Pilots who fly aerobatics through a video link build their own quadcopters, and crash them often. They need a bare airframe for 5-inch propellers, sold as a kit. They bring their own motors, flight electronics, digital camera, video transmitter and battery. The battery and an action camera ride on top.

The frame lands on grass, gravel and concrete, in damp but not in rain. Motor leads must be covered where the propellers pass over them. The kit is a middle-priced hobby product: cost matters, and spares must be cheap enough to buy after a crash. About 5,000 kits a year are expected. Materials, processes and suppliers are open.

| Need | Target or limit |
|---|---|
| Motor spacing | 225 mm on the diagonal |
| Propellers | 127 mm; at least 5 mm from each other and from the frame |
| Thrust | 15 N from each motor |
| Crash | an arm survives a 100 N vertical knock at its motor |
| Flying mass | 0.7 kg, of which 0.36 kg is strapped on top |
| Frame mass | 165 g at most |
| Bare frame | within 240 wide, 195 long, 55 mm high |
| Motors | four M3 screws on a 16 or 19 mm circle |
| Flight electronics | 30.5 and 20 mm square patterns, M3; 18 mm of height |
| Video transmitter | 20 mm square, M2; two antennas with 1/4-36 bulkhead connectors |
| Camera | 20 mm wide; M2 side screws 6 mm apart; tilts from 0 to at least 40° |
| Repair | crash damage at one motor mended without unbolting the other motors or the electronics |
| Landing | no screw head touches flat ground |

**Design reasoning**

## What the propellers and crashes fix

Coordinates start at the middle of the motor pattern, x forward and y left. The motors go at x ±66.5, y ±90.8, which gives the 225 mm diagonal. They stand 133 mm apart fore and aft, so the propeller tips pass with 133 − 127 = 6 mm. Across the frame they have 54.5 mm. A square pattern would share the room evenly, but the wide one leaves more space beside a long, narrow body.

Three loads size the frame:

- 15 N upward at each motor.
- 100 N at one motor in a crash.
- The top payload at full throttle: 4 × 15 × 0.36 / 0.7 = 31 N on the top plate.

## Arms that come off one at a time

| Option | For | Against |
|---|---|---|
| One X-shaped plate | light, no joints | one broken arm means stripping the whole craft; wasteful of sheet |
| Four separate arms | cheap spare, nests well in sheet | needs a stiff, exact joint |

I take separate arms, all alike. Each root lies between a lower and an upper plate and is held by two M3 screws from below, 18.2 mm apart.

Screws alone don't hold the angle. With 0.1 mm of play at each, a motor could wander 0.1 + 0.2 × 82.6 / 18.2 = 1 mm. So each root ends in a 10.4 mm tongue with a point, and a small key between the plates has four forks 10.5 mm wide. The tongue slides in by hand, and its point is pushed home in the fork's vee before the screws are tightened. The key is 5 mm thick against the arms' 5.5, so the clamp load goes through the arms.

The outer screw ends in a press nut on top of the upper plate. The inner one can't: a hole of the 20 mm pattern lies only 3 mm away. Its nut is sunk in the arm instead, with 0.8 mm of headroom. The nut's shank is 1.5 mm long, so it can't leave its hole.

The 30.5 mm pattern falls almost on the arms' centre lines. Its screws are therefore countersunk flush in the upper plate's underside, and an arm slides out beneath them.

## A stepped floor

Two full-length floor plates would be simple, but would add about 12 g before lightening and take 7.5 mm of height from the camera. Instead, the lower plate runs from the roots to the nose, and the upper plate from the roots to the tail. They overlap only at the roots. One flat top plate covers both levels on 32 mm standoffs in front and 24.5 mm ones behind (32 − 5.5 − 2).

The windows beside the top plate's centre strip also pass a 20 mm battery strap. Between the standoffs at x 29.6 and −30.5, a central load gives 31 × 60.1 / 4 = 466 N·mm. About 21 mm of plate width remains there at 2 mm thick, so the stress is 33 MPa.

## Which plate material

| Material | Frame mass | Result |
|---|---|---|
| Aluminium | about 240 g: the 90 g that these parts weigh in phenolic doubles | over the limit |
| Carbon-epoxy | about 160 g | strongest and stiffest; dear, abrasive to cut, conducts under chafed leads, screens antennas |
| Phenolic laminate | about 150 g | cheap, insulating, passes radio; much weaker and softer |

I choose carbon-epoxy for its strength, as these pilots crash often. The arm shows why. At the outer screw hole, 13.6 mm of width remains at 5.5 mm thick:

- Thrust: 15 × 82.6 / 68.7 = 18 MPa. This is safe, even if the hole's edge sees twice as much.
- Crash: 100 N gives 120 MPa before the hole's effect, and 2 × 120 = 240 MPa at the hole's edge. Carbon-epoxy bears about 500 MPa in bending along its fibres. I would expect phenolic to break at 50 to 70 N.
- Bending: with a mean width of 12 mm and a modulus of 55 GPa, full thrust lifts the motor by 15 × 82.6³ / (3 × 55,000 × 166) = 0.3 mm. Phenolic, at 8 GPa, would bend 2.1 mm.

## Holding the camera's aim

Two upright plates stand in line with the front standoffs, 22 mm apart inside. Soft liners 1 mm thick bring that to the camera's 20 mm. Each plate has a pivot hole and a 45° curved slot at 6 mm radius. The plates stand 32.05 mm high, 0.05 more than the standoffs, so the top plate's screws clamp them.

## What touches the ground

Bumper and screw heads hang lowest under the body: 2.5 + 3 + 1.65 = 7.15 mm below the arms. The skids under the motors are 8.6 mm high and touch first, with 1.45 mm to spare. Their peaks are hollow, so they give.

## Pieces and processes

| Piece | Material | Process and what it asks |
|---|---|---|
| Arms 5.5; key 5; lower plate 2.5; upper, top and camera plates 2 mm | carbon-epoxy | routed, the arms along the fibres; rounded inside corners, reliefs where square tabs seat |
| Wire covers, skids, liners, bumper, antenna mount | TPU | injection moulded; draft on deep walls, and for the antenna mount a slide and drilled connector holes |
| Standoffs, cone washers | aluminium | bought |
| Screws, lock nuts, press nuts | steel | bought |
| Braided sleeve for the motor leads | polyester | bought, cut to length |

Routing needs no tooling for each shape. At 20,000 covers and 20,000 skids a year, moulds suit the soft parts better than printing. TPU also strips off small undercuts, so the covers can pinch the arms without screws.

## Leads and antennas

The three leads of each motor lie flat on the arm in a tunnel 7.5 mm wide and 3.2 mm high. Between the tunnel and the electronics they cross edges of carbon, which conduct and could chafe them, so the kit brings braided sleeve for that stretch. Slots beside the electronics and at the tail take cable ties. The antenna mount stretches over the two rearmost standoffs and holds one connector 35° above level and one 22° below. Being soft, it can fold in a tumble.

## Assembly and repair

1. Press the nuts into the arms and the upper plate. Fit the stack screws, lock nuts and short standoffs to the upper plate.
2. Lay the key on the lower plate, slide in the arms and fit the inner screws, with each arm pushed home.
3. Add the upper plate and the outer screws, at 1 N·m with threadlocker.
4. Fit the long standoffs, bumper, camera plates with their liners, and antenna mount. Close with the top plate.
5. Push on the wire covers and glue on the skids. The motor screws clamp the skids later.

To change an arm, free its motor and leads, take out two screws and pull it outward.

## Check against the brief

| Target | Verdict |
|---|---|
| Diagonal 225 mm | met |
| Propeller gap 5 mm | met: 6 between tips, 7.0 to the tail sleeves |
| Thrust 15 N | met for strength, 18 MPa nominal against about 500 MPa; the effect of the 0.3 mm bend on flight is to be tested |
| Knock 100 N | met: 240 MPa at the hole's edge, against about 500 MPa |
| Payload 0.36 kg at 0.7 kg flying mass | met: 33 MPa in the top plate, against about 500 MPa |
| Mass 165 g | not shown: about 160 g is an estimate, without the braided sleeve and the longer wire covers. The kit has to be weighed with both, and the plates lightened if it is over |
| Size | met: about 214 × 174 × 52.5 mm |
| Motor, electronics and video patterns | met: circles of 16 and 19 mm; squares of 30.5 and 20 mm for M3, and of 20 mm for M2 |
| Height for electronics 18 mm | not shown with the strap: 24.5 mm between the plates, of which 20.5 mm lies above the lock nuts, where the boards stand; the stack screws end 6 mm above these, so a tall stack needs spacers. The battery strap takes about 2 mm more under the top plate, which leaves 24.5 − 4 − 2 = 18.5 mm, to be checked with the strap in place; if it takes over 2.5 mm, the standoffs and camera plates must grow. Standoffs 4 mm shorter would leave only 14.5 mm |
| Two antennas | two 6.5 mm holes; their axes converge in front, so room for both connectors' nuts is to be tested |
| Camera 20 mm wide, tilt 40° | width met between the liners; the slot allows 45°, but room for the tilted camera body under the top plate is to be tested |
| Repair at one motor | met: the arm comes off with two screws |
| Ground clearance | met at rest, 1.45 mm; hard landings to be tested |
| Damp | to be tested: carbon-epoxy hardly takes up water, but can corrode the aluminium, zinc and blackened steel that touch it |
| Leads covered under the propellers | **missed** for the first 5 mm beside the motor; covered from there to 64 mm from its axis, just past the propeller's 63.5 mm radius. The wire covers must reach in to the motor's base; their clearance to its turning bell has to be worked out |
| Price | not costed: the kit and a spare arm have to be priced at 5,000 kits a year before release |

The plate material is the main trade-off. Carbon-epoxy survives the knock that phenolic would not, but the kit and its spare arms cost more, and the antennas' range has to be tested.

Smaller weak spots:

- Motor screws clamp through 2 mm of soft skid. They need threadlocker and at least 10 mm of length. TPU creeps, so their lasting grip is to be tested; if it fades, hard sleeves in the skids must carry the clamp load.
- At 1 N·m a screw pulls about 1.7 kN (1 / (0.2 × 0.003)). On a press nut's 17 mm² flange that is 96 MPa, so creep is to be tested.
- The wire covers hold by friction only, and pilots should tape them. Whether they stay on in a crash is still open; if they don't, they need a catch under the arm.

The model that follows still has the shorter wire covers, and its list of pieces lacks the braided sleeve. Both hold up its release.

design.py (build123d, millimetres) builds the pieces and their assembly, and ends with product, the parts list, where each made piece names the folder of its shop programs. Its other words: joins: how the copies of a body hold; order: each copy with the way it comes from, and how far; part_of: the larger machine; carries: the load of its use; yearly: how many are made in a year; spec: the ratings, loads, sizes and flows of such a product; tools: tool points with their payload.

FILE: design.py
"""5 inch freestyle FPV quadcopter frame, digital-video version. +x is forward, +y left."""

import math
from collections import namedtuple

from build123d import *


# An outline is a list of corners (x, y, radius) and of Hubs, the arcs that it wraps round (a negative radius is hollow).
Hub = namedtuple("Hub", "x y r")
STANDING = (Align.CENTER, Align.CENTER, Align.MIN)

# ---- Materials
CARBON = "carbon fibre epoxy laminate"
TRIM = "TPU"
DRAFT, SHUT_OFF = 1, 3  # degrees, on the trim's walls and where the halves of its moulds meet

# ---- Thicknesses and levels
ARM_T, KEY_T, LOWER_T, PLATE_T = 5.5, 5, 2.5, 2
SKID_H = 8.6
LONG_STANDOFF = 32
SHORT_STANDOFF = LONG_STANDOFF - ARM_T - PLATE_T
ARM_Z = SKID_H
LOWER_Z = ARM_Z - LOWER_T
UPPER_Z = ARM_Z + ARM_T
DECK_Z = UPPER_Z + PLATE_T
TOP_Z = ARM_Z + LONG_STANDOFF

# ---- Holes
M3, M3_PITCH, M3_CLEAR, M2_CLEAR = 3, 0.5, 3.2, 2.2
LEAD_IN = 0.3
SINK_M2, SINK_M3 = 4.8, 6.8  # 90 degree countersinks that take ISO 10642 heads flush
PLAY = 0.2  # of moulded trim on a routed edge or round a screw

# ---- Layout: the inner screw, the outer screw and the motor lie on the arm's centre line
ARM_ANGLE = 56.2
INNER_SCREW = (10.4, 7)
OUTER_SCREW_AT, MOTOR_AT = 18.2, 100.8
STACK, SMALL_STACK = 30.5, 20  # flight stack patterns 30.5 x 30.5 and 20 x 20, M3; countersunk from below, so that no head stands in an arm's way
VIDEO_X, VIDEO_PATTERN = -52.7, 20  # video unit pattern 20 x 20, M2 countersunk
NOSE_POST, BAY_POST, MID_POST, TAIL_POST = (69.7, 12), (29.6, 12), (-30.5, 15.25), (-78, 17)
CAMERA_Y = 12
CENTRE_NOTCH = 14.5  # the notch between the rear arms, in the lower main plate and in the key


def on_arm(along):
    """The point of the front left arm's centre line that lies so far from its inner screw."""
    return tuple(Vector(INNER_SCREW) + Vector(along, 0).rotate(Axis.Z, ARM_ANGLE))[:2]


OUTER_SCREW, MOTOR = on_arm(OUTER_SCREW_AT), on_arm(MOTOR_AT)
REAR_SCREW = (-OUTER_SCREW[0], OUTER_SCREW[1])

# ---- Arm, about the motor's axis, +x toward the tip
MOTOR_CIRCLES = (16, 19)  # 22xx and 23xx motors: four M3 on a circle of 16 or 19
MOTOR_RECESS_D, MOTOR_RECESS_DEPTH = 7.6, 2.5
TIP_HOLE_X, TIP_HOLE_D = 12, 5.5
ROOT_W, ROOT_NECK, ROOT_HEEL, ROOT_TIP = 10.4, -95.2, -103.7, -107.2  # a tongue with two flats from neck to heel, and a point to stop on
NUT_POCKET_D, NUT_POCKET_DEPTH, NUT_HOLE_DEPTH = 6.6, 2.3, 4.1  # sinks the inner press nut, in which its screw ends flush
PAD_EDGE = [Hub(11.6, 0, 6.8), (7.4, 11, 5), (0, 9.4, 16), (-7.8, 12.5, 4.5)]
ARM_EDGE = [
    *PAD_EDGE, (-13.5, 8, 14), (-22, 4.9, 25), (-66, 6.2, 110), (-84, 8.6, 3),
    (ROOT_NECK, ROOT_W / 2, 3), (ROOT_HEEL, ROOT_W / 2, 2), (ROOT_TIP, 0, 3),
]

# ---- Arm key: four forks that take the arms' tongues by hand; each point is pushed home in its vee, so that no arm swivels
KEY_PRONG, KEY_FLANK = (17.7, 4.4), (7, 13.5)
KEY_PLAY, KEY_MOUTH_R, KEY_CORNER_R = 0.1, 0.5, 2  # a fork is so much wider than a tongue; its lead-in; its corners, which clear the point
FORK_W = ROOT_W + KEY_PLAY
FORK_HEEL = ROOT_TIP + (ROOT_HEEL - ROOT_TIP) * FORK_W / ROOT_W
FORK_EDGE = [(ROOT_NECK, FORK_W / 2, 0), (FORK_HEEL, FORK_W / 2, KEY_CORNER_R), (ROOT_TIP, 0, KEY_CORNER_R)]
KEY_EDGE = [
    (CENTRE_NOTCH, 0, 2.5), (*KEY_PRONG, 0.8), (*KEY_FLANK, 1),
    (-KEY_FLANK[0], KEY_FLANK[1], 1), (-KEY_PRONG[0], KEY_PRONG[1], 0.8), (-CENTRE_NOTCH, 0, 2.5),
]

# ---- Lower main plate
BODY_HALF_W, CLAMP_EAR_R = 15.8, 6.2
NOSE_EDGE = [(75.9, 0, 15), (73.3, BODY_HALF_W, 2.5)]
LOWER_EDGE = [
    *NOSE_EDGE, (37.8, BODY_HALF_W, 29), Hub(*OUTER_SCREW, CLAMP_EAR_R), (4.2, 15.7, 2.5),
    Hub(*REAR_SCREW, CLAMP_EAR_R), (-24.3, 12.4, 5), (-CENTRE_NOTCH, 0, 2.5),
]
LOWER_CENTRE_WINDOWS = [
    [(26, 1.6, 2), (20.2, 6, 1.3), (15.9, 0, 2.5)],
    [(67.2, 0, 2.5), (62.6, 6.7, 3.5), Hub(49.1, 0, 1.9)],
]
LOWER_SIDE_WINDOWS = [[Hub(47.8, 8.5, 1.1), (37.3, 9.6, 2), Hub(35, 5.2, 1.1), (41.7, 4.1, 3)]]

# ---- Upper main plate
UPPER_EDGE = [
    (16.8, 0, 2.5), Hub(21.2, 21, 7), (0.3, 17.6, 27), Hub(*REAR_SCREW, 5.8), (-37.5, BODY_HALF_W, 32), (-71.8, BODY_HALF_W, 5),
    Hub(*TAIL_POST, 3.7), (-80.5, 12, 10), (-81.9, 3.6, 2), Hub(-79.6, 0, -2.4),
]
UPPER_CENTRE_WINDOWS = [
    [(-24.6, 0, 2), (-28.8, 5, 2.5), (-32.4, 5, 1.5), (-33.7, 0, 5)],
    [Hub(-56.1, 0, 1.2), (-66.2, 6.1, 1.8), (-69.4, 0, 2)],
]
UPPER_SIDE_WINDOWS = [[Hub(-46.1, 5.1, 1.1), (-48.5, 9.6, 2.5), Hub(-54.8, 8.5, 1.1), (-50, 4, 3)]]
TAIL_TIE, TAIL_TIE_L, TAIL_TIE_W = (-76.7, 6.3), 3.6, 1.6
SIDE_TIE, SIDE_TIE_L, SIDE_TIE_W, SIDE_TIE_ANGLE = (9.2, 19.8), 5, 2.1, 20

# ---- Top plate
TOP_EAR_R = BODY_HALF_W - NOSE_POST[1]
TOP_EDGE = [
    Hub(66.4, 0, -7.6), Hub(*NOSE_POST, TOP_EAR_R), (29, BODY_HALF_W, 45), (15.3, 20.5, 6), (0, 16.9, 46), (-16.3, 22.8, 4), (-26.6, 17, 3),
    Hub(*MID_POST, 3.3), (-34.3, 15.6, 2), (-59.3, 15.6, 10), Hub(*TAIL_POST, 4), (-64.6, 0, 7),
]
TOP_CENTRE_WINDOWS = [
    [(51.1, 0, 16), (52.5, 5.6, 1.5), (48, 7.9, 2.5), Hub(38.8, 0, 1.8)],
    [Hub(-19.8, 0, 2), (-24.8, 5.5, 2.5), Hub(-37.6, 0, 1.8)],
]
TOP_SIDE_WINDOWS = [
    [Hub(23, 5, 1.1), (21.9, 7.9, 6), Hub(20.2, 10.4, 1.2), Hub(11.1, 5, 1.1)],
    [Hub(6.7, 11.1, 1.2), (-5.5, 12.3, 30), (-15.2, 16.3, 3), Hub(-19.8, 11.6, 1.8), (-11.8, 3.9, 3), (0.6, 3.9, 3)],
    [Hub(-39, 8.2, 1.2), Hub(-66.8, 8.3, 1.1), (-62, 3.9, 3), (-45.5, 3.9, 4)],
]

# ---- Camera plate: x as in the frame, y up from the lower main plate
FRONT_TAB, REAR_TAB = (61.8, 5.1), (37.1, 5.7)  # middle, length
TAB_PLAY, RELIEF_D, RELIEF_PITCH = 0.1, 1.6, 1.7
CAMERA_REAR, CAMERA_FRONT, CAMERA_NOTCH = 32.6, 66.7, 62.3
CAMERA_NIP = 0.05  # the shoulders stand above the standoffs, so that the top plate's screws clamp them
CAMERA_H = LONG_STANDOFF + CAMERA_NIP
ARCH = 4
CAMERA_EDGE = [
    (CAMERA_REAR, 0, 0), (40.2, 0, 0.5), (43.8, ARCH, 3), (51, ARCH, 5), (58, 0, 0), (CAMERA_FRONT, 0, 0.5),
    (CAMERA_FRONT, 6.5, 1.5), (CAMERA_NOTCH, 8.8, 1.5), (CAMERA_NOTCH, 18.8, 1.5), (CAMERA_FRONT, 21.2, 1.5),
    (CAMERA_FRONT, CAMERA_H, 0.5), (58, CAMERA_H, 0), (51, LONG_STANDOFF - ARCH, 5), (44.2, LONG_STANDOFF - ARCH, 3),
    (41.2, CAMERA_H, 0), (CAMERA_REAR, CAMERA_H, 0),
    (CAMERA_REAR, 20.6, 0.3), Hub(33.5, 19.7, -0.9), (33.9, 18.1, 0.3), (36, 17.8, 2), (38.7, 15.2, 2),
    (38.7, 10.8, 2), (36, 8.2, 2), (33.9, 7.9, 0.3), Hub(33.5, 6.3, -0.9), (CAMERA_REAR, 5.4, 0.3),
]
PIVOT, PIVOT_L = (54, 16.7), 2.8  # M2 camera screws: pivot, and a lock screw in the curved slot
TILT_R, TILT_SWEEP = 6, 45
PEGS, PEG_D = [(48.4, 21), (59.2, 21)], 4

# ---- Camera liner: narrows the bay to the 20 mm of a digital camera
LINER_T, LINER_CORNER, PEG_BORE = 1, 2.5, 1.8
LINER_REAR = 44
PEG_GRIP = 0.2  # a soft peg is so much larger than its hole; a thumb presses it home

# ---- Wire cover, in the arm's coordinates, z from the arm's top face
COVER_START, COVER_CLEAR_R = -64.7, 18.9
COVER_W, COVER_H, COVER_WALL, COVER_SHOULDER_R = 9.5, 4.2, 1, 0.9
COVER_DEPTH = ARM_T  # the skirts end flush with the arm's underside
COVER_GRIP_ROOT, COVER_GRIP_EDGE = 0.15, 0.35  # a free skirt stands so far inside the arm's flank, and toes in so that it pinches over its whole depth
COVER_MOUTH, COVER_MOUTH_DEPTH = 0.1, 0.8  # the skirts' lead-in, 30 degrees

# ---- Motor skid, in the arm's coordinates, z away from the arm
SKID_FLOOR, SKID_SEAT_D = 2, 6
SKID_HOLLOW = [(0, -6.5, 12, 3), (3, -6.5, 9, 2.4), (5.5, -6.3, 3, 1.8)]  # height, middle, length, width: cores out the peak, which then gives in a landing
SKID_EDGE = [*PAD_EDGE, (-14.8, 7, 4), (-16, 0, 20)]
SKID_LEVELS = [  # height and contour: seat, rim, deck, ramp, shoulder, peak
    (0, SKID_EDGE),
    (1.5, [Hub(11.1, 0, 6.8), *SKID_EDGE[1:]]),
    (3.4, [Hub(9.6, 0, 5), (8.2, 9.2, 3), (0.5, 7, 10), (-7.6, 9, 4), (-14.9, 6, 3), (-15.9, 0, 20)]),
    (3.6, [(3.4, 0, 20), (2.8, 5.2, 1.5), (-1.5, 6.3, 10), (-7.6, 8.6, 4), (-14.8, 5.8, 3), (-15.8, 0, 20)]),
    (4.6, [(1.8, 0, 16), (1.2, 4.3, 1.4), (-2.2, 5.2, 8), (-7.5, 7, 3.5), (-14.3, 4.9, 2.5), (-15.1, 0, 16)]),
    (SKID_H, [(-4.8, 0, 1), (-5.1, 0.8, 0.8), (-5.8, 1.2, 0.8), (-6.7, 1.3, 0.8), (-7.5, 0.8, 0.8), (-7.8, 0, 1)]),
]

# ---- Bumper, z from the lower main plate's underside
BUMPER_T, BUMPER_EDGE_BREAK = 3, 0.7
BUMPER_EAR = Hub(69.3, 11.3, 4)
BUMPER_EDGE = [Hub(55, 0, 24.8), (77, 13.5, 8), (71, 16.4, 5), BUMPER_EAR, (70.8, 0, 2)]

# ---- Antenna mount, about the middle between the tail standoffs, z from the sleeves' underside
SLEEVE_D, SLEEVE_H, MOUNT_BLEND = 8.4, 4.8, 0.6
SLEEVE_BORE, SLEEVE_MOUTH = 5.1, 5.8  # stretches over a standoff's corners, 5.4 across, however the standoff is turned
SMA_HOLE = 6.5  # SMA bulkhead connector, 1/4-36
MOUNT_X, MOUNT_T, MOUNT_LEAN = -13.7, 3.7, 22  # the bridge's back at z = 0, its thickness and its lean to the rear
FOOT_Z, RIDGE_Z, STRUT_SLOPE = -3.2, 6.4, 14
FOOT_HALF_W = [(4.9, 4.2), (6.3, 5.4)]  # at the back and at the front: underside, under the bridge
BRIDGE_HALF_W = [(8.6, 5.4), (10.6, 8.4)]  # at the back and at the front: underside, ridge
STRUT_ENDS = [[(0, 14.2), (-1, 18), (-3.8, 16.8)], [(-1.5, 15.5), (-3, 17.5), (-9, 16.6)]]  # underside, ridge
HORN_TIP, HORN_TIP_SIZE, HORN_LEAN = (-7.7, 0, 15.8), (3.2, 7.4), 35
LOWER_SMA, UPPER_SMA = (-12.4, 0, 1.6), (-10.6, 0, 11.6)

# ---- Bought parts. Screws in press nuts and standoffs go in with medium threadlocker: 1 N m at the arms, 0.1 through the soft bumper.
CAP_D, CAP_H, CAP_KEY = 5.5, 3, 2.5  # ISO 4762 M3
BUTTON_D, BUTTON_H, BUTTON_KEY = 5.7, 1.65, 2  # ISO 7380 M3
SUNK_D, SUNK_KEY = 6.72, 2  # ISO 10642 M3
NUT_AF, NUT_HEX_H, NUT_H, NUT_COLLAR_D, NUT_RING_D = 5.5, 2.4, 4, 5.2, 3.8  # ISO 10511 M3
PRESS_NUT_D, PRESS_NUT_H = 6.3, 1.5
PRESS_HOLE_D, KNURL_D, KNURL_TEETH, KNURL_H, PILOT_H = 4.2, 4.7, 18, 1.2, 0.3  # broaching nut for laminate: its teeth cut their own splines in the hole
POST_AF, POST_THREAD = 4.7, 8
CONE_BASE_D, CONE_TOP_D, CONE_H, CONE_BORE, CONE_FLOOR = 9.6, 6.8, 3.7, 5.8, 0.8
OUTER_SCREW_L, INNER_SCREW_L, STACK_SCREW_L, POST_SCREW_L, NOSE_SCREW_L = 14, 8, 12, 6, 10


def flipped(node):
    """A corner or hub on the other side of the x axis."""
    x, y, r = node
    return Hub(x, -y, r) if isinstance(node, Hub) else (x, -y, r)


def whole(half):
    """The closed, symmetric outline of a left half that runs from front to rear."""
    return half + [flipped(node) for node in reversed(half) if node[1]]


def pair(*points):
    return [(x, side * y) for x, y in points for side in (1, -1)]


def four(point):
    return pair(point, (-point[0], point[1]))


def square(pitch, middle=0):
    return [(middle + x, y) for x, y in four((pitch / 2, pitch / 2))]


def outline(nodes):
    """The face inside counter-clockwise nodes: straight runs, tangent to each hub and rounded at each corner."""
    centres = [Vector(x, y) for x, y, _ in nodes]
    wraps = [node.r if isinstance(node, Hub) else 0 for node in nodes]
    ways = []
    for i in range(len(nodes)):
        span = centres[i] - centres[i - 1]
        ways.append(span.normalized().rotate(Axis.Z, -math.degrees(math.asin((wraps[i] - wraps[i - 1]) / span.length))))
    bends = []
    for node, centre, wrap, come, go in zip(nodes, centres, wraps, ways, ways[1:] + ways[:1]):
        if wrap:
            ends = [centre + Vector(way.Y, -way.X) * wrap for way in (come, go)]
        else:
            trim = node[2] * math.tan(math.radians(come.get_angle(go)) / 2)
            ends = [centre - come * trim, centre + go * trim]
        bends.append((*ends, come))
    edges = []
    for (_, last, _), (start, end, come) in zip(bends[-1:] + bends, bends):
        assert (start - last).dot(come) > 0, f"the radii near {start} overlap"
        edges.append(Edge.make_line(last, start))
        if (end - start).length > 1e-6:
            edges.append(Edge.make_tangent_arc(start, come, end))
    return Face(Wire(edges))


def windows(on_centre, at_sides):
    right = [[flipped(node) for node in reversed(nodes)] for nodes in at_sides]
    return [outline(nodes) for nodes in [*map(whole, on_centre), *at_sides, *right]]


def tab_slots(*tabs):
    """Slots for the camera plates' tabs, with a cutter relief at each corner."""
    with BuildSketch(mode=Mode.PRIVATE) as slots:
        for x, length in tabs:
            with Locations(*pair((x, CAMERA_Y))):
                Rectangle(length + TAB_PLAY, PLATE_T + TAB_PLAY)
                with GridLocations(length + 4 * TAB_PLAY - RELIEF_D, RELIEF_PITCH, 2, 2):
                    Circle(RELIEF_D / 2)
    return slots.sketch


def camera_holes(width):
    """The camera's pivot hole and the curved slot of its lock screw."""
    with BuildSketch(mode=Mode.PRIVATE) as holes:
        with Locations(PIVOT):
            SlotOverall(PIVOT_L, width, rotation=90)
        with BuildLine(mode=Mode.PRIVATE) as swing:
            CenterArc(PIVOT, TILT_R, -90, TILT_SWEEP)
        SlotArc(swing.wire(), width)
    return holes.sketch


def motor_holes():
    return [tuple(Vector(d / 2, 0).rotate(Axis.Z, 45 + 90 * k))[:2] for k in range(4) for d in MOTOR_CIRCLES]


def arm_places(z):
    """The four motor axes at height z, each with +x along its arm."""
    angles = (ARM_ANGLE, -ARM_ANGLE, 180 - ARM_ANGLE, 180 + ARM_ANGLE)
    return [Location((x, y, z), (0, 0, angle)) for (x, y), angle in zip(four(MOTOR), angles)]


def make_arm():
    with BuildPart() as arm:
        with BuildSketch():
            add(outline(whole(ARM_EDGE)))
            with Locations(*motor_holes(), (OUTER_SCREW_AT - MOTOR_AT, 0)):
                Circle(M3_CLEAR / 2, mode=Mode.SUBTRACT)
            with Locations((TIP_HOLE_X, 0)):
                Circle(TIP_HOLE_D / 2, mode=Mode.SUBTRACT)
        extrude(amount=ARM_T)
        with Locations((0, 0, ARM_T)):
            Hole(MOTOR_RECESS_D / 2, MOTOR_RECESS_DEPTH)
        # The inner screw's hole, opened from above for the press nut's knurl and for its flange.
        with Locations((-MOTOR_AT, 0, ARM_T)):
            CounterBoreHole(M3_CLEAR / 2, PRESS_HOLE_D / 2, NUT_HOLE_DEPTH)
            Hole(NUT_POCKET_D / 2, NUT_POCKET_DEPTH)
        chamfer(arm.edges(Select.LAST).filter_by(GeomType.CIRCLE).sort_by(Axis.Z)[-1], LEAD_IN)
    return arm.part


def make_arm_key():
    blank, fork = outline(whole(KEY_EDGE)), outline(whole(FORK_EDGE))
    with BuildPart() as key:
        with BuildSketch() as cross:
            add(blank)
            with Locations(*arm_places(0)):
                add(fork, mode=Mode.SUBTRACT)
            mouths = [v for v in cross.vertices() if v.distance_to(blank.outer_wire()) < 1e-4 and all(v.distance_to(c) > 1e-4 for c in blank.vertices())]
            fillet(mouths, KEY_MOUTH_R)
        extrude(amount=KEY_T)
    return key.part


def make_lower_main_plate():
    with BuildPart() as plate:
        with BuildSketch():
            add(outline(whole(LOWER_EDGE)))
            add(windows(LOWER_CENTRE_WINDOWS, LOWER_SIDE_WINDOWS), mode=Mode.SUBTRACT)
            add(tab_slots(FRONT_TAB), mode=Mode.SUBTRACT)
        extrude(amount=LOWER_T)
        with Locations(*four(INNER_SCREW), *four(OUTER_SCREW), *pair(NOSE_POST, BAY_POST)):
            Hole(M3_CLEAR / 2)
    return plate.part


def make_upper_main_plate():
    with BuildPart() as plate:
        with BuildSketch():
            add(outline(whole(UPPER_EDGE)))
            add(windows(UPPER_CENTRE_WINDOWS, UPPER_SIDE_WINDOWS), mode=Mode.SUBTRACT)
            with Locations(*pair(TAIL_TIE)):
                SlotOverall(TAIL_TIE_L, TAIL_TIE_W, rotation=90, mode=Mode.SUBTRACT)
            for place, side in zip(pair(SIDE_TIE), (1, -1)):
                with Locations(place):
                    SlotOverall(SIDE_TIE_L, SIDE_TIE_W, rotation=side * SIDE_TIE_ANGLE, mode=Mode.SUBTRACT)
        extrude(amount=PLATE_T)
        with Locations(*pair(MID_POST, TAIL_POST)):
            Hole(M3_CLEAR / 2)
        with Locations(*four(OUTER_SCREW)):
            Hole(PRESS_HOLE_D / 2)
        with Locations(*inverted(square(STACK) + square(SMALL_STACK), 0)):
            CounterSinkHole(M3_CLEAR / 2, SINK_M3 / 2, counter_sink_angle=90)
        with Locations(*inverted(square(VIDEO_PATTERN, VIDEO_X), 0)):
            CounterSinkHole(M2_CLEAR / 2, SINK_M2 / 2, counter_sink_angle=90)
    return plate.part


def make_top_plate():
    with BuildPart() as plate:
        with BuildSketch():
            add(outline(whole(TOP_EDGE)))
            add(windows(TOP_CENTRE_WINDOWS, TOP_SIDE_WINDOWS), mode=Mode.SUBTRACT)
            add(tab_slots(FRONT_TAB, REAR_TAB), mode=Mode.SUBTRACT)
        extrude(amount=PLATE_T)
        with Locations(*pair(NOSE_POST, BAY_POST, MID_POST, TAIL_POST)):
            Hole(M3_CLEAR / 2)
    return plate.part


def make_camera_plate():
    tabs = [(FRONT_TAB, 0, -LOWER_T), (FRONT_TAB, CAMERA_H, PLATE_T - CAMERA_NIP), (REAR_TAB, CAMERA_H, PLATE_T - CAMERA_NIP)]
    relief = RELIEF_D / 2 * math.sin(math.radians(45))
    with BuildPart() as plate:
        with BuildSketch():
            add(outline(CAMERA_EDGE))
            for (x, length), shoulder, height in tabs:
                with Locations((x, shoulder)):
                    RectangleRounded(length, 2 * abs(height), LEAD_IN)
                with Locations((x, shoulder + math.copysign(relief, height))), GridLocations(length + 2 * relief, 0, 2, 1):
                    Circle(RELIEF_D / 2, mode=Mode.SUBTRACT)
            add(camera_holes(M2_CLEAR), mode=Mode.SUBTRACT)
        extrude(amount=PLATE_T)
        with Locations(*PEGS):
            Hole(PEG_D / 2)
    return plate.part


def make_right_camera_liner():
    with BuildPart() as liner:
        with BuildSketch():
            with Locations(((LINER_REAR + CAMERA_NOTCH) / 2, LONG_STANDOFF / 2)):
                RectangleRounded(CAMERA_NOTCH - LINER_REAR, LONG_STANDOFF - 2 * ARCH, LINER_CORNER)
            add(camera_holes(M2_CLEAR + PLAY), mode=Mode.SUBTRACT)
        extrude(amount=LINER_T)
        with Locations(*upright(PEGS, LINER_T)):
            Cylinder((PEG_D + PEG_GRIP) / 2, PLATE_T, align=STANDING)
        chamfer(liner.edges().group_by(Axis.Z)[-1], LEAD_IN)
        with Locations(*upright(PEGS, LINER_T + PLATE_T)):
            Hole(PEG_BORE / 2, PLATE_T)
    return liner.part


def make_left_camera_liner():
    with BuildPart() as liner:
        add(make_right_camera_liner())
        mirror(about=Plane.XY, mode=Mode.REPLACE)
    return liner.part


def hexagon(across_flats, height):
    """A hexagon bar with its corners turned off at 30 degrees."""
    flat, corner = across_flats / 2, across_flats / math.sqrt(3) + 0.1
    drop = (corner - flat) * math.tan(math.radians(30))
    with BuildPart(mode=Mode.PRIVATE) as bar:
        with BuildSketch():
            RegularPolygon(flat, 6, major_radius=False)
        extrude(amount=height)
        with BuildSketch(Plane.XZ):
            Polygon((0, 0), (flat - 0.02, 0), (corner, drop), (corner, height - drop), (flat - 0.02, height), (0, height), align=None)
        revolve(axis=Axis.Z, mode=Mode.INTERSECT)
    return bar.part


def standoff(length):
    with BuildPart() as post:
        add(hexagon(POST_AF, length))
        with Locations(*upright([(0, 0)], length), *inverted([(0, 0)], 0)):
            CounterSinkHole(M3 / 2, M3 / 2 + LEAD_IN, POST_THREAD, counter_sink_angle=90)
    return post.part


def make_long_standoff():
    return standoff(LONG_STANDOFF)


def make_short_standoff():
    return standoff(SHORT_STANDOFF)


def make_cone_washer():
    with BuildPart() as washer:
        with BuildSketch(Plane.XZ):
            Polygon((0, 0), (CONE_BASE_D / 2, 0), (CONE_BASE_D / 2, LEAD_IN), (CONE_TOP_D / 2, CONE_H), (0, CONE_H), align=None)
        revolve(axis=Axis.Z)
        with Locations((0, 0, CONE_H)):
            CounterBoreHole(M3_CLEAR / 2, CONE_BORE / 2, CONE_H - CONE_FLOOR)
    return washer.part


def cover_span():
    """The room between a wire cover's ends: square at the root, hollow round the motor."""
    with BuildPart(mode=Mode.PRIVATE) as span:
        with BuildSketch(Plane.XY.offset(-COVER_DEPTH)):
            Rectangle(-COVER_START, 2 * COVER_W, align=(Align.MAX, Align.CENTER))
            Circle(COVER_CLEAR_R, mode=Mode.SUBTRACT)
        extrude(amount=COVER_DEPTH + COVER_H + COVER_WALL, taper=SHUT_OFF)
    return span.part


def make_wire_cover():
    beam = outline(whole(ARM_EDGE))
    jaws = [(0, -COVER_GRIP_ROOT), (COVER_DEPTH - COVER_MOUTH_DEPTH, -COVER_GRIP_EDGE), (COVER_DEPTH, COVER_MOUTH)]
    skin, *throat = (offset(beam, by).face().moved(Pos(Z=-depth)) for depth, by in [(COVER_DEPTH, COVER_WALL), *jaws])
    with BuildPart() as cover:
        # Skirts and rounded shoulders follow the arm.
        extrude(skin, COVER_DEPTH + COVER_WALL, taper=DRAFT)
        fillet(cover.edges().group_by(Axis.Z)[-1], COVER_SHOULDER_R)
        # Tunnel for the three motor leads.
        with BuildSketch(Plane.YZ) as roof:
            Trapezoid(COVER_W, COVER_H, 90 - DRAFT, align=(Align.CENTER, Align.MIN))
            chamfer(roof.vertices().group_by(Axis.Y)[-1], LEAD_IN)
        extrude(amount=COVER_START)
        with BuildSketch(Plane.YZ) as tunnel:
            Trapezoid(COVER_W - 2 * COVER_WALL, COVER_H - COVER_WALL, 90 - DRAFT, align=(Align.CENTER, Align.MIN))
            fillet(tunnel.vertices().group_by(Axis.Y)[-1], LEAD_IN)
        extrude(amount=COVER_START, mode=Mode.SUBTRACT)
        # The skirts' inner faces are the jaws that hold the cover on.
        loft(throat, ruled=True, mode=Mode.SUBTRACT)
        add(cover_span(), mode=Mode.INTERSECT)
    return cover.part


def skid_slots(width):
    """Four radial slots that lie over the arm's motor holes."""
    with BuildSketch(mode=Mode.PRIVATE) as slots:
        with PolarLocations(sum(MOTOR_CIRCLES) / 4, 4, 45):
            SlotCenterToCenter((MOTOR_CIRCLES[1] - MOTOR_CIRCLES[0]) / 2, width)
    return slots.sketch


def skid_hollow():
    with BuildPart(mode=Mode.PRIVATE) as hollow:
        for height, middle, length, width in SKID_HOLLOW:
            with BuildSketch(Plane.XY.offset(height)), Locations((middle, 0)):
                SlotOverall(length, width)
        loft(ruled=True)
    return hollow.part


def make_motor_skid():
    with BuildPart() as skid:
        for height, contour in SKID_LEVELS:
            with BuildSketch(Plane.XY.offset(height)):
                add(outline(whole(contour)))
        loft(ruled=True)
        extrude(skid_slots(M3_CLEAR + PLAY), SKID_FLOOR, mode=Mode.SUBTRACT)
        with BuildSketch(Plane.XY.offset(SKID_FLOOR)):
            add(skid_slots(SKID_SEAT_D))
        extrude(amount=SKID_H, taper=-DRAFT, mode=Mode.SUBTRACT)
        add(skid_hollow(), mode=Mode.SUBTRACT)
    return skid.part


def make_bumper():
    plan = outline(whole(BUMPER_EDGE))
    with BuildPart() as bumper:
        extrude(plan, -BUMPER_T, taper=DRAFT)
        extrude(plan, LOWER_T, taper=DRAFT)
        chamfer(bumper.edges().group_by(Axis.Z)[0], BUMPER_EDGE_BREAK)
        fillet(bumper.edges().group_by(Axis.Z)[-1], BUMPER_EDGE_BREAK)
        # The lip that is left wraps the lower main plate's nose.
        with BuildSketch():
            add(offset(outline(whole(LOWER_EDGE)), PLAY))
            with Locations((NOSE_EDGE[1][0], 0)):
                Rectangle(4 * BODY_HALF_W, 4 * BODY_HALF_W, align=(Align.MAX, Align.CENTER))
        extrude(amount=LOWER_T, mode=Mode.SUBTRACT)
        with Locations(*pair(NOSE_POST)):
            Hole((M3_CLEAR + PLAY) / 2)
    return bumper.part


def bridge_plan(z, half_widths, strut_end=()):
    """A level section of the antenna mount's leaning bridge, with the struts that run from it to the sleeves."""
    back = MOUNT_X - z * math.tan(math.radians(MOUNT_LEAN))
    left = [(back + MOUNT_T, half_widths[1]), *strut_end, (back, half_widths[0])]
    return Face(Wire.make_polygon([(x, y, z) for x, y in left] + [(x, -y, z) for x, y in reversed(left)]))


def connector_places():
    """The middles of the connector holes, square through the bridge and the horn, each with +z toward the rear."""
    return [Location(LOWER_SMA, (0, -90 - MOUNT_LEAN, 0)), Location(UPPER_SMA, (0, HORN_LEAN - 90, 0))]


def antenna_moulding():
    sleeves = pair((0, TAIL_POST[1]))
    ridge = bridge_plan(RIDGE_Z, BRIDGE_HALF_W[1])
    with BuildPart() as sleeve:
        with BuildSketch():
            Circle(SLEEVE_D / 2)
        extrude(amount=SLEEVE_H, taper=DRAFT)
        fillet(sleeve.edges().filter_by(GeomType.CIRCLE), MOUNT_BLEND)
    with BuildPart() as mount:
        # The bridge and its struts, whose tops fall from the ridge to the sleeves.
        loft([bridge_plan(z, widths, end) for z, widths, end in zip((0, RIDGE_Z), BRIDGE_HALF_W, STRUT_ENDS)], ruled=True)
        split(bisect_by=Plane((ridge.bounding_box().max.X, 0, RIDGE_Z)).rotated((0, STRUT_SLOPE, 0)), keep=Keep.BOTTOM)
        # A foot below it and a horn above it.
        loft([bridge_plan(z, widths) for z, widths in zip((FOOT_Z, 0), FOOT_HALF_W)], ruled=True)
        with BuildSketch(Plane(HORN_TIP).rotated((0, HORN_LEAN, 0)), mode=Mode.PRIVATE) as tip:
            Rectangle(*HORN_TIP_SIZE)
        loft([ridge, tip.sketch.face()], ruled=True)
        fillet(mount.edges(), MOUNT_BLEND)
        # Closed sleeves that grip the tail standoffs.
        with Locations(*sleeves):
            add(sleeve.part)
        with Locations(*inverted(sleeves, 0)):
            CounterSinkHole(SLEEVE_BORE / 2, SLEEVE_MOUTH / 2, RIDGE_Z, counter_sink_angle=90)
    return mount.part


def make_antenna_mount():
    with BuildPart() as mount:
        add(antenna_moulding())
        with Locations(*connector_places()):
            Cylinder(SMA_HOLE / 2, 1.5 * MOUNT_T, mode=Mode.SUBTRACT)
    return mount.part


def screw_shank(length):
    """Half section of an M3 shank below z = 0, from the axis round to the head."""
    return [(0, -length), (M3 / 2 - 0.35, -length), (M3 / 2, 0.35 - length), (M3 / 2, 0)]


def cap_screw(length):
    with BuildPart() as screw:
        with BuildSketch(Plane.XZ):
            Polygon(*screw_shank(length), (CAP_D / 2, 0), (CAP_D / 2, CAP_H - 0.3), (CAP_D / 2 - 0.25, CAP_H), (0, CAP_H), align=None)
        revolve(axis=Axis.Z)
        with BuildSketch(Plane.XY.offset(CAP_H)):
            RegularPolygon(CAP_KEY / 2, 6, major_radius=False)
        extrude(amount=-1.65, mode=Mode.SUBTRACT)
    return screw.part


def button_screw(length):
    rim, crown = (BUTTON_D / 2, 0.25), (1.3, BUTTON_H)
    with BuildPart() as screw:
        with BuildSketch(Plane.XZ):
            with BuildLine():
                Polyline(crown, (0, BUTTON_H), *screw_shank(length), (BUTTON_D / 2, 0), rim)
                RadiusArc(rim, crown, -3)
            make_face()
        revolve(axis=Axis.Z)
        with BuildSketch(Plane.XY.offset(BUTTON_H)):
            RegularPolygon(BUTTON_KEY / 2, 6, major_radius=False)
        extrude(amount=-1.1, mode=Mode.SUBTRACT)
    return screw.part


def make_outer_arm_screw():
    return cap_screw(OUTER_SCREW_L)


def make_inner_arm_screw():
    return cap_screw(INNER_SCREW_L)


def make_stack_screw():
    with BuildPart() as screw:
        with BuildSketch(Plane.XZ):
            Polygon(*screw_shank(STACK_SCREW_L)[:-1], (M3 / 2, (M3 - SUNK_D) / 2), (SUNK_D / 2, 0), (0, 0), align=None)
        revolve(axis=Axis.Z)
        with BuildSketch():
            RegularPolygon(SUNK_KEY / 2, 6, major_radius=False)
        extrude(amount=-1.3, mode=Mode.SUBTRACT)
    return screw.part


def make_standoff_screw():
    return button_screw(POST_SCREW_L)


def make_bumper_screw():
    return button_screw(NOSE_SCREW_L)


def make_lock_nut():
    with BuildPart() as nut:
        add(hexagon(NUT_AF, NUT_HEX_H))
        with Locations((0, 0, NUT_HEX_H)):
            Cylinder(NUT_COLLAR_D / 2, NUT_H - NUT_HEX_H, align=STANDING)
        fillet(nut.edges().group_by(Axis.Z)[-1], 0.6)
        # The collar is rolled over the nylon ring.
        with Locations((0, 0, NUT_H)):
            CounterBoreHole(M3 / 2, NUT_RING_D / 2, LEAD_IN)
    return nut.part


def make_press_nut():
    teeth = [Vector((PRESS_HOLE_D, KNURL_D)[k % 2] / 2, 0).rotate(Axis.Z, 180 * k / KNURL_TEETH) for k in range(2 * KNURL_TEETH)]
    with BuildPart() as nut:
        Cylinder(PRESS_NUT_D / 2, PRESS_NUT_H, align=STANDING)
        fillet(nut.edges().group_by(Axis.Z)[-1], LEAD_IN)
        with BuildSketch():
            Polygon(*teeth, align=None)
        extrude(amount=-KNURL_H)
        with Locations((0, 0, -KNURL_H - PILOT_H)):
            Cone(PRESS_HOLE_D / 2 - LEAD_IN, PRESS_HOLE_D / 2 - 0.05, PILOT_H, align=STANDING)
        Hole(M3 / 2)
    return nut.part


def upright(points, z):
    return [Location((x, y, z)) for x, y in points]


def inverted(points, z):
    return [Location((x, y, z), (180, 0, 0)) for x, y in points]


def on_edge(y):
    return Location((0, y, ARM_Z), (90, 0, 0))

if __name__ == "__main__":
    arm, cover, skid, camera_plate = make_arm(), make_wire_cover(), make_motor_skid(), make_camera_plate()
    long_post, short_post, washer = make_long_standoff(), make_short_standoff(), make_cone_washer()
    outer_screw, inner_screw, stack_screw = make_outer_arm_screw(), make_inner_arm_screw(), make_stack_screw()
    post_screw, bumper_screw, lock_nut, press_nut = make_standoff_screw(), make_bumper_screw(), make_lock_nut(), make_press_nut()
    assembly = Compound(children=[
        Location((0, 0, LOWER_Z)) * make_lower_main_plate(),  # Lower main plate-1
        Location((0, 0, UPPER_Z)) * make_upper_main_plate(),  # Upper main plate-1
        Location((0, 0, TOP_Z)) * make_top_plate(),  # Top plate-1
        Location((0, 0, ARM_Z)) * make_arm_key(),  # Arm key-1
        *[place * arm for place in arm_places(ARM_Z)],  # Arm
        *[place * cover for place in arm_places(UPPER_Z)],  # Wire cover
        *[place * Rot(180, 0, 0) * skid for place in arm_places(ARM_Z)],  # Motor skid
        *[on_edge(y + PLATE_T / 2) * camera_plate for y in (CAMERA_Y, -CAMERA_Y)],  # Camera plate
        on_edge(CAMERA_Y - PLATE_T / 2 - LINER_T) * make_left_camera_liner(),  # Left camera liner-1
        on_edge(LINER_T + PLATE_T / 2 - CAMERA_Y) * make_right_camera_liner(),  # Right camera liner-1
        Location((0, 0, LOWER_Z)) * make_bumper(),  # Bumper-1
        Location((TAIL_POST[0], 0, TOP_Z - SLEEVE_H)) * make_antenna_mount(),  # Antenna mount-1
        *[place * long_post for place in upright(pair(NOSE_POST, BAY_POST), ARM_Z)],  # Long standoff
        *[place * short_post for place in upright(pair(MID_POST, TAIL_POST), DECK_Z)],  # Short standoff
        *[place * washer for place in inverted(four(INNER_SCREW) + four(OUTER_SCREW), LOWER_Z)],  # Cone washer
        *[place * inner_screw for place in inverted(four(INNER_SCREW), LOWER_Z - CONE_FLOOR)],  # Inner arm screw
        *[place * outer_screw for place in inverted(four(OUTER_SCREW), LOWER_Z - CONE_FLOOR)],  # Outer arm screw
        *[place * press_nut for place in upright(four(INNER_SCREW), UPPER_Z - NUT_POCKET_DEPTH)],  # Press nut
        *[place * press_nut for place in upright(four(OUTER_SCREW), DECK_Z)],  # Press nut
        *[place * stack_screw for place in inverted(square(STACK), UPPER_Z)],  # Stack screw
        *[place * lock_nut for place in upright(square(STACK), DECK_Z)],  # Lock nut
        *[place * post_screw for place in upright(pair(NOSE_POST, BAY_POST, MID_POST, TAIL_POST), TOP_Z + PLATE_T)],  # Standoff screw
        *[place * post_screw for place in inverted(pair(BAY_POST), LOWER_Z)],  # Standoff screw
        *[place * post_screw for place in inverted(pair(MID_POST, TAIL_POST), UPPER_Z)],  # Standoff screw
        *[place * bumper_screw for place in inverted(pair(NOSE_POST), LOWER_Z - BUMPER_T)],  # Bumper screw
    ])


def copies(piece, *numbers):
    return [f"{piece}-{n}" for n in numbers]


def m3_thread(start, end):
    return {"male": False, "d": M3, "pitch": M3_PITCH, "from": [0, 0, start], "to": [0, 0, end]}


def bought_standoff(length, grams):
    return {"bought": f"hexagon standoff M3 x {length:g}, female-female, {POST_AF} across flats, aluminium", "material": "aluminium 6061-T6",
            "finish": ANODISED_LOOK, "grams": grams, "threads": [m3_thread(0, POST_THREAD), m3_thread(length, length - POST_THREAD)]}


def outward(place):
    return list(place.x_axis.direction)


CARBON_LOOK, BLACK_LOOK, RED_LOOK, ANODISED_LOOK = "#4b4c52 plastic", "#26262a plastic", "#f0301e plastic", "black anodised"
ARMS = (1, 2, 3, 4)
UP, DOWN = [0, 0, 1], [0, 0, -1]
PAYLOAD_KG, FLYING_KG, MOTOR_THRUST = 0.36, 0.7, 15  # a 6S battery and an action camera; the finished craft; newtons from a 2306 motor

product = {
    "name": "5 inch freestyle FPV quadcopter frame, 225 mm, digital-video version",
    "yearly": 5000,
    "pieces": {
        "Lower main plate": {"folder": "lower_main_plate", "material": CARBON, "finish": CARBON_LOOK},
        "Upper main plate": {"folder": "upper_main_plate", "material": CARBON, "finish": CARBON_LOOK},
        "Top plate": {"folder": "top_plate", "material": CARBON, "finish": CARBON_LOOK},
        "Arm": {"folder": "arm", "material": CARBON, "finish": CARBON_LOOK},
        "Arm key": {"folder": "arm_key", "material": CARBON, "finish": CARBON_LOOK},
        "Camera plate": {"folder": "camera_plate", "material": CARBON, "finish": CARBON_LOOK},
        "Left camera liner": {"folder": "left_camera_liner", "material": TRIM, "finish": BLACK_LOOK},
        "Right camera liner": {"folder": "right_camera_liner", "material": TRIM, "finish": BLACK_LOOK},
        "Wire cover": {"folder": "wire_cover", "material": TRIM, "finish": BLACK_LOOK},
        "Antenna mount": {"folder": "antenna_mount", "material": TRIM, "finish": BLACK_LOOK},
        "Motor skid": {"folder": "motor_skid", "material": TRIM, "finish": RED_LOOK},
        "Bumper": {"folder": "bumper", "material": TRIM, "finish": RED_LOOK},
        "Long standoff": bought_standoff(LONG_STANDOFF, 1.35),
        "Short standoff": bought_standoff(SHORT_STANDOFF, 0.95),
        "Cone washer": {"bought": f"cone washer for an M3 socket cap screw, {CONE_BASE_D} x {CONE_H}, aluminium", "material": "aluminium 6061-T6",
                        "finish": ANODISED_LOOK, "grams": 0.3},
        "Outer arm screw": {"bought": f"ISO4762 M3x{OUTER_SCREW_L}", "finish": "blackened steel"},
        "Inner arm screw": {"bought": f"ISO4762 M3x{INNER_SCREW_L}", "finish": "blackened steel"},
        "Stack screw": {"bought": f"ISO10642 M3x{STACK_SCREW_L}", "finish": "blackened steel"},
        "Standoff screw": {"bought": f"ISO7380 M3x{POST_SCREW_L}", "finish": "blackened steel"},
        "Bumper screw": {"bought": f"ISO7380 M3x{NOSE_SCREW_L}", "finish": "blackened steel"},
        "Lock nut": {"bought": "ISO10511 M3", "finish": "zinc steel"},
        "Press nut": {"bought": f"knurled broaching nut M3 for laminate, {KNURL_D} over the teeth for a {PRESS_HOLE_D} hole", "material": "steel C45",
                      "finish": "zinc steel", "grams": 0.35, "threads": [m3_thread(PRESS_NUT_H, -KNURL_H - PILOT_H)]},
    },
    "part_of": "FPV quadcopter",  # sold without motors, boards, camera, battery and wiring, so it has no drives
    "tools": [{"on": "Top plate-1", "at": [0, 0, TOP_Z + PLATE_T], "payload_kg": PAYLOAD_KG}],
    "carries": [{"on": ["Top plate-1"], "newtons": round(len(ARMS) * MOTOR_THRUST * PAYLOAD_KG / FLYING_KG)}],  # the payload at full throttle
    "joins": [
        *[[f"Press nut-{n}", f"Arm-{n}", "press"] for n in ARMS],
        *[[f"Press nut-{n + 4}", "Upper main plate-1", "press"] for n in ARMS],
        *[[f"Wire cover-{n}", f"Arm-{n}", "clamp"] for n in ARMS],
        # A polyurethane contact adhesive, which TPU takes, holds the skids, slots in line, until the screws that come with the motors clamp them
        *[[f"Motor skid-{n}", f"Arm-{n}", "glue"] for n in ARMS],
        ["Left camera liner-1", "Camera plate-1", "press"],
        ["Right camera liner-1", "Camera plate-2", "press"],
        *[["Antenna mount-1", post, "press"] for post in copies("Short standoff", 3, 4)],
    ],
    "order": [
        *[{"group": f"arm {n}", "steps": [{"put": [f"Arm-{n}"]}, {"put": [f"Press nut-{n}"], "from": UP, "travel": 10}]} for n in ARMS],
        {"group": "deck", "steps": [
            {"put": ["Upper main plate-1"]},
            {"put": copies("Press nut", 5, 6, 7, 8), "from": UP, "travel": 10},
            {"put": copies("Stack screw", *ARMS), "from": DOWN, "travel": 20},
            {"put": copies("Lock nut", *ARMS), "from": UP, "travel": 20},
            {"put": copies("Short standoff", *ARMS), "from": UP, "travel": 15},
            {"put": copies("Standoff screw", 11, 12, 13, 14), "from": DOWN, "travel": 15},
        ]},
        {"group": "left cheek", "steps": [{"put": ["Camera plate-1"]}, {"put": ["Left camera liner-1"], "from": [0, -1, 0], "travel": 8}]},
        {"group": "right cheek", "steps": [{"put": ["Camera plate-2"]}, {"put": ["Right camera liner-1"], "from": [0, 1, 0], "travel": 8}]},
        {"put": ["Lower main plate-1"]},
        {"put": ["Arm key-1"], "from": UP, "travel": 15},
        *[{"put": [f"@arm {n}"], "from": outward(place), "travel": 30} for n, place in zip(ARMS, arm_places(0))],
        {"put": copies("Cone washer", 1, 2, 3, 4), "from": DOWN, "travel": 10},
        {"put": copies("Inner arm screw", *ARMS), "from": DOWN, "travel": 20},
        {"put": ["@deck"], "from": UP, "travel": 20},
        {"put": copies("Cone washer", 5, 6, 7, 8), "from": DOWN, "travel": 10},
        {"put": copies("Outer arm screw", *ARMS), "from": DOWN, "travel": 25},
        {"put": copies("Long standoff", *ARMS), "from": UP, "travel": 35},
        {"put": copies("Standoff screw", 9, 10), "from": DOWN, "travel": 15},
        {"put": ["Bumper-1"], "from": DOWN, "travel": 15},
        {"put": copies("Bumper screw", 1, 2), "from": DOWN, "travel": 20},
        {"put": ["@left cheek"], "from": UP, "travel": 35},
        {"put": ["@right cheek"], "from": UP, "travel": 35},
        {"put": ["Antenna mount-1"], "from": UP, "travel": 15},
        {"put": ["Top plate-1"], "from": UP, "travel": 20},
        {"put": copies("Standoff screw", *range(1, 9)), "from": UP, "travel": 15},
        {"put": copies("Wire cover", *ARMS), "from": UP, "travel": 15},
        {"put": copies("Motor skid", *ARMS), "from": DOWN, "travel": 15},
    ],
    "spec": {
        "grams": 160,
        "loads": [{"on": f"Arm-{n}", "newtons": MOTOR_THRUST, "way": UP, "at": [x, y, UPPER_Z]} for n, (x, y) in zip(ARMS, four(MOTOR))],
        "mates": [
            *[["Upper main plate-1", f"holes {pitch}"] for pitch in (STACK, SMALL_STACK)],
            *[["Arm-1", f"PCD {d}"] for d in MOTOR_CIRCLES],
        ],
    },
}
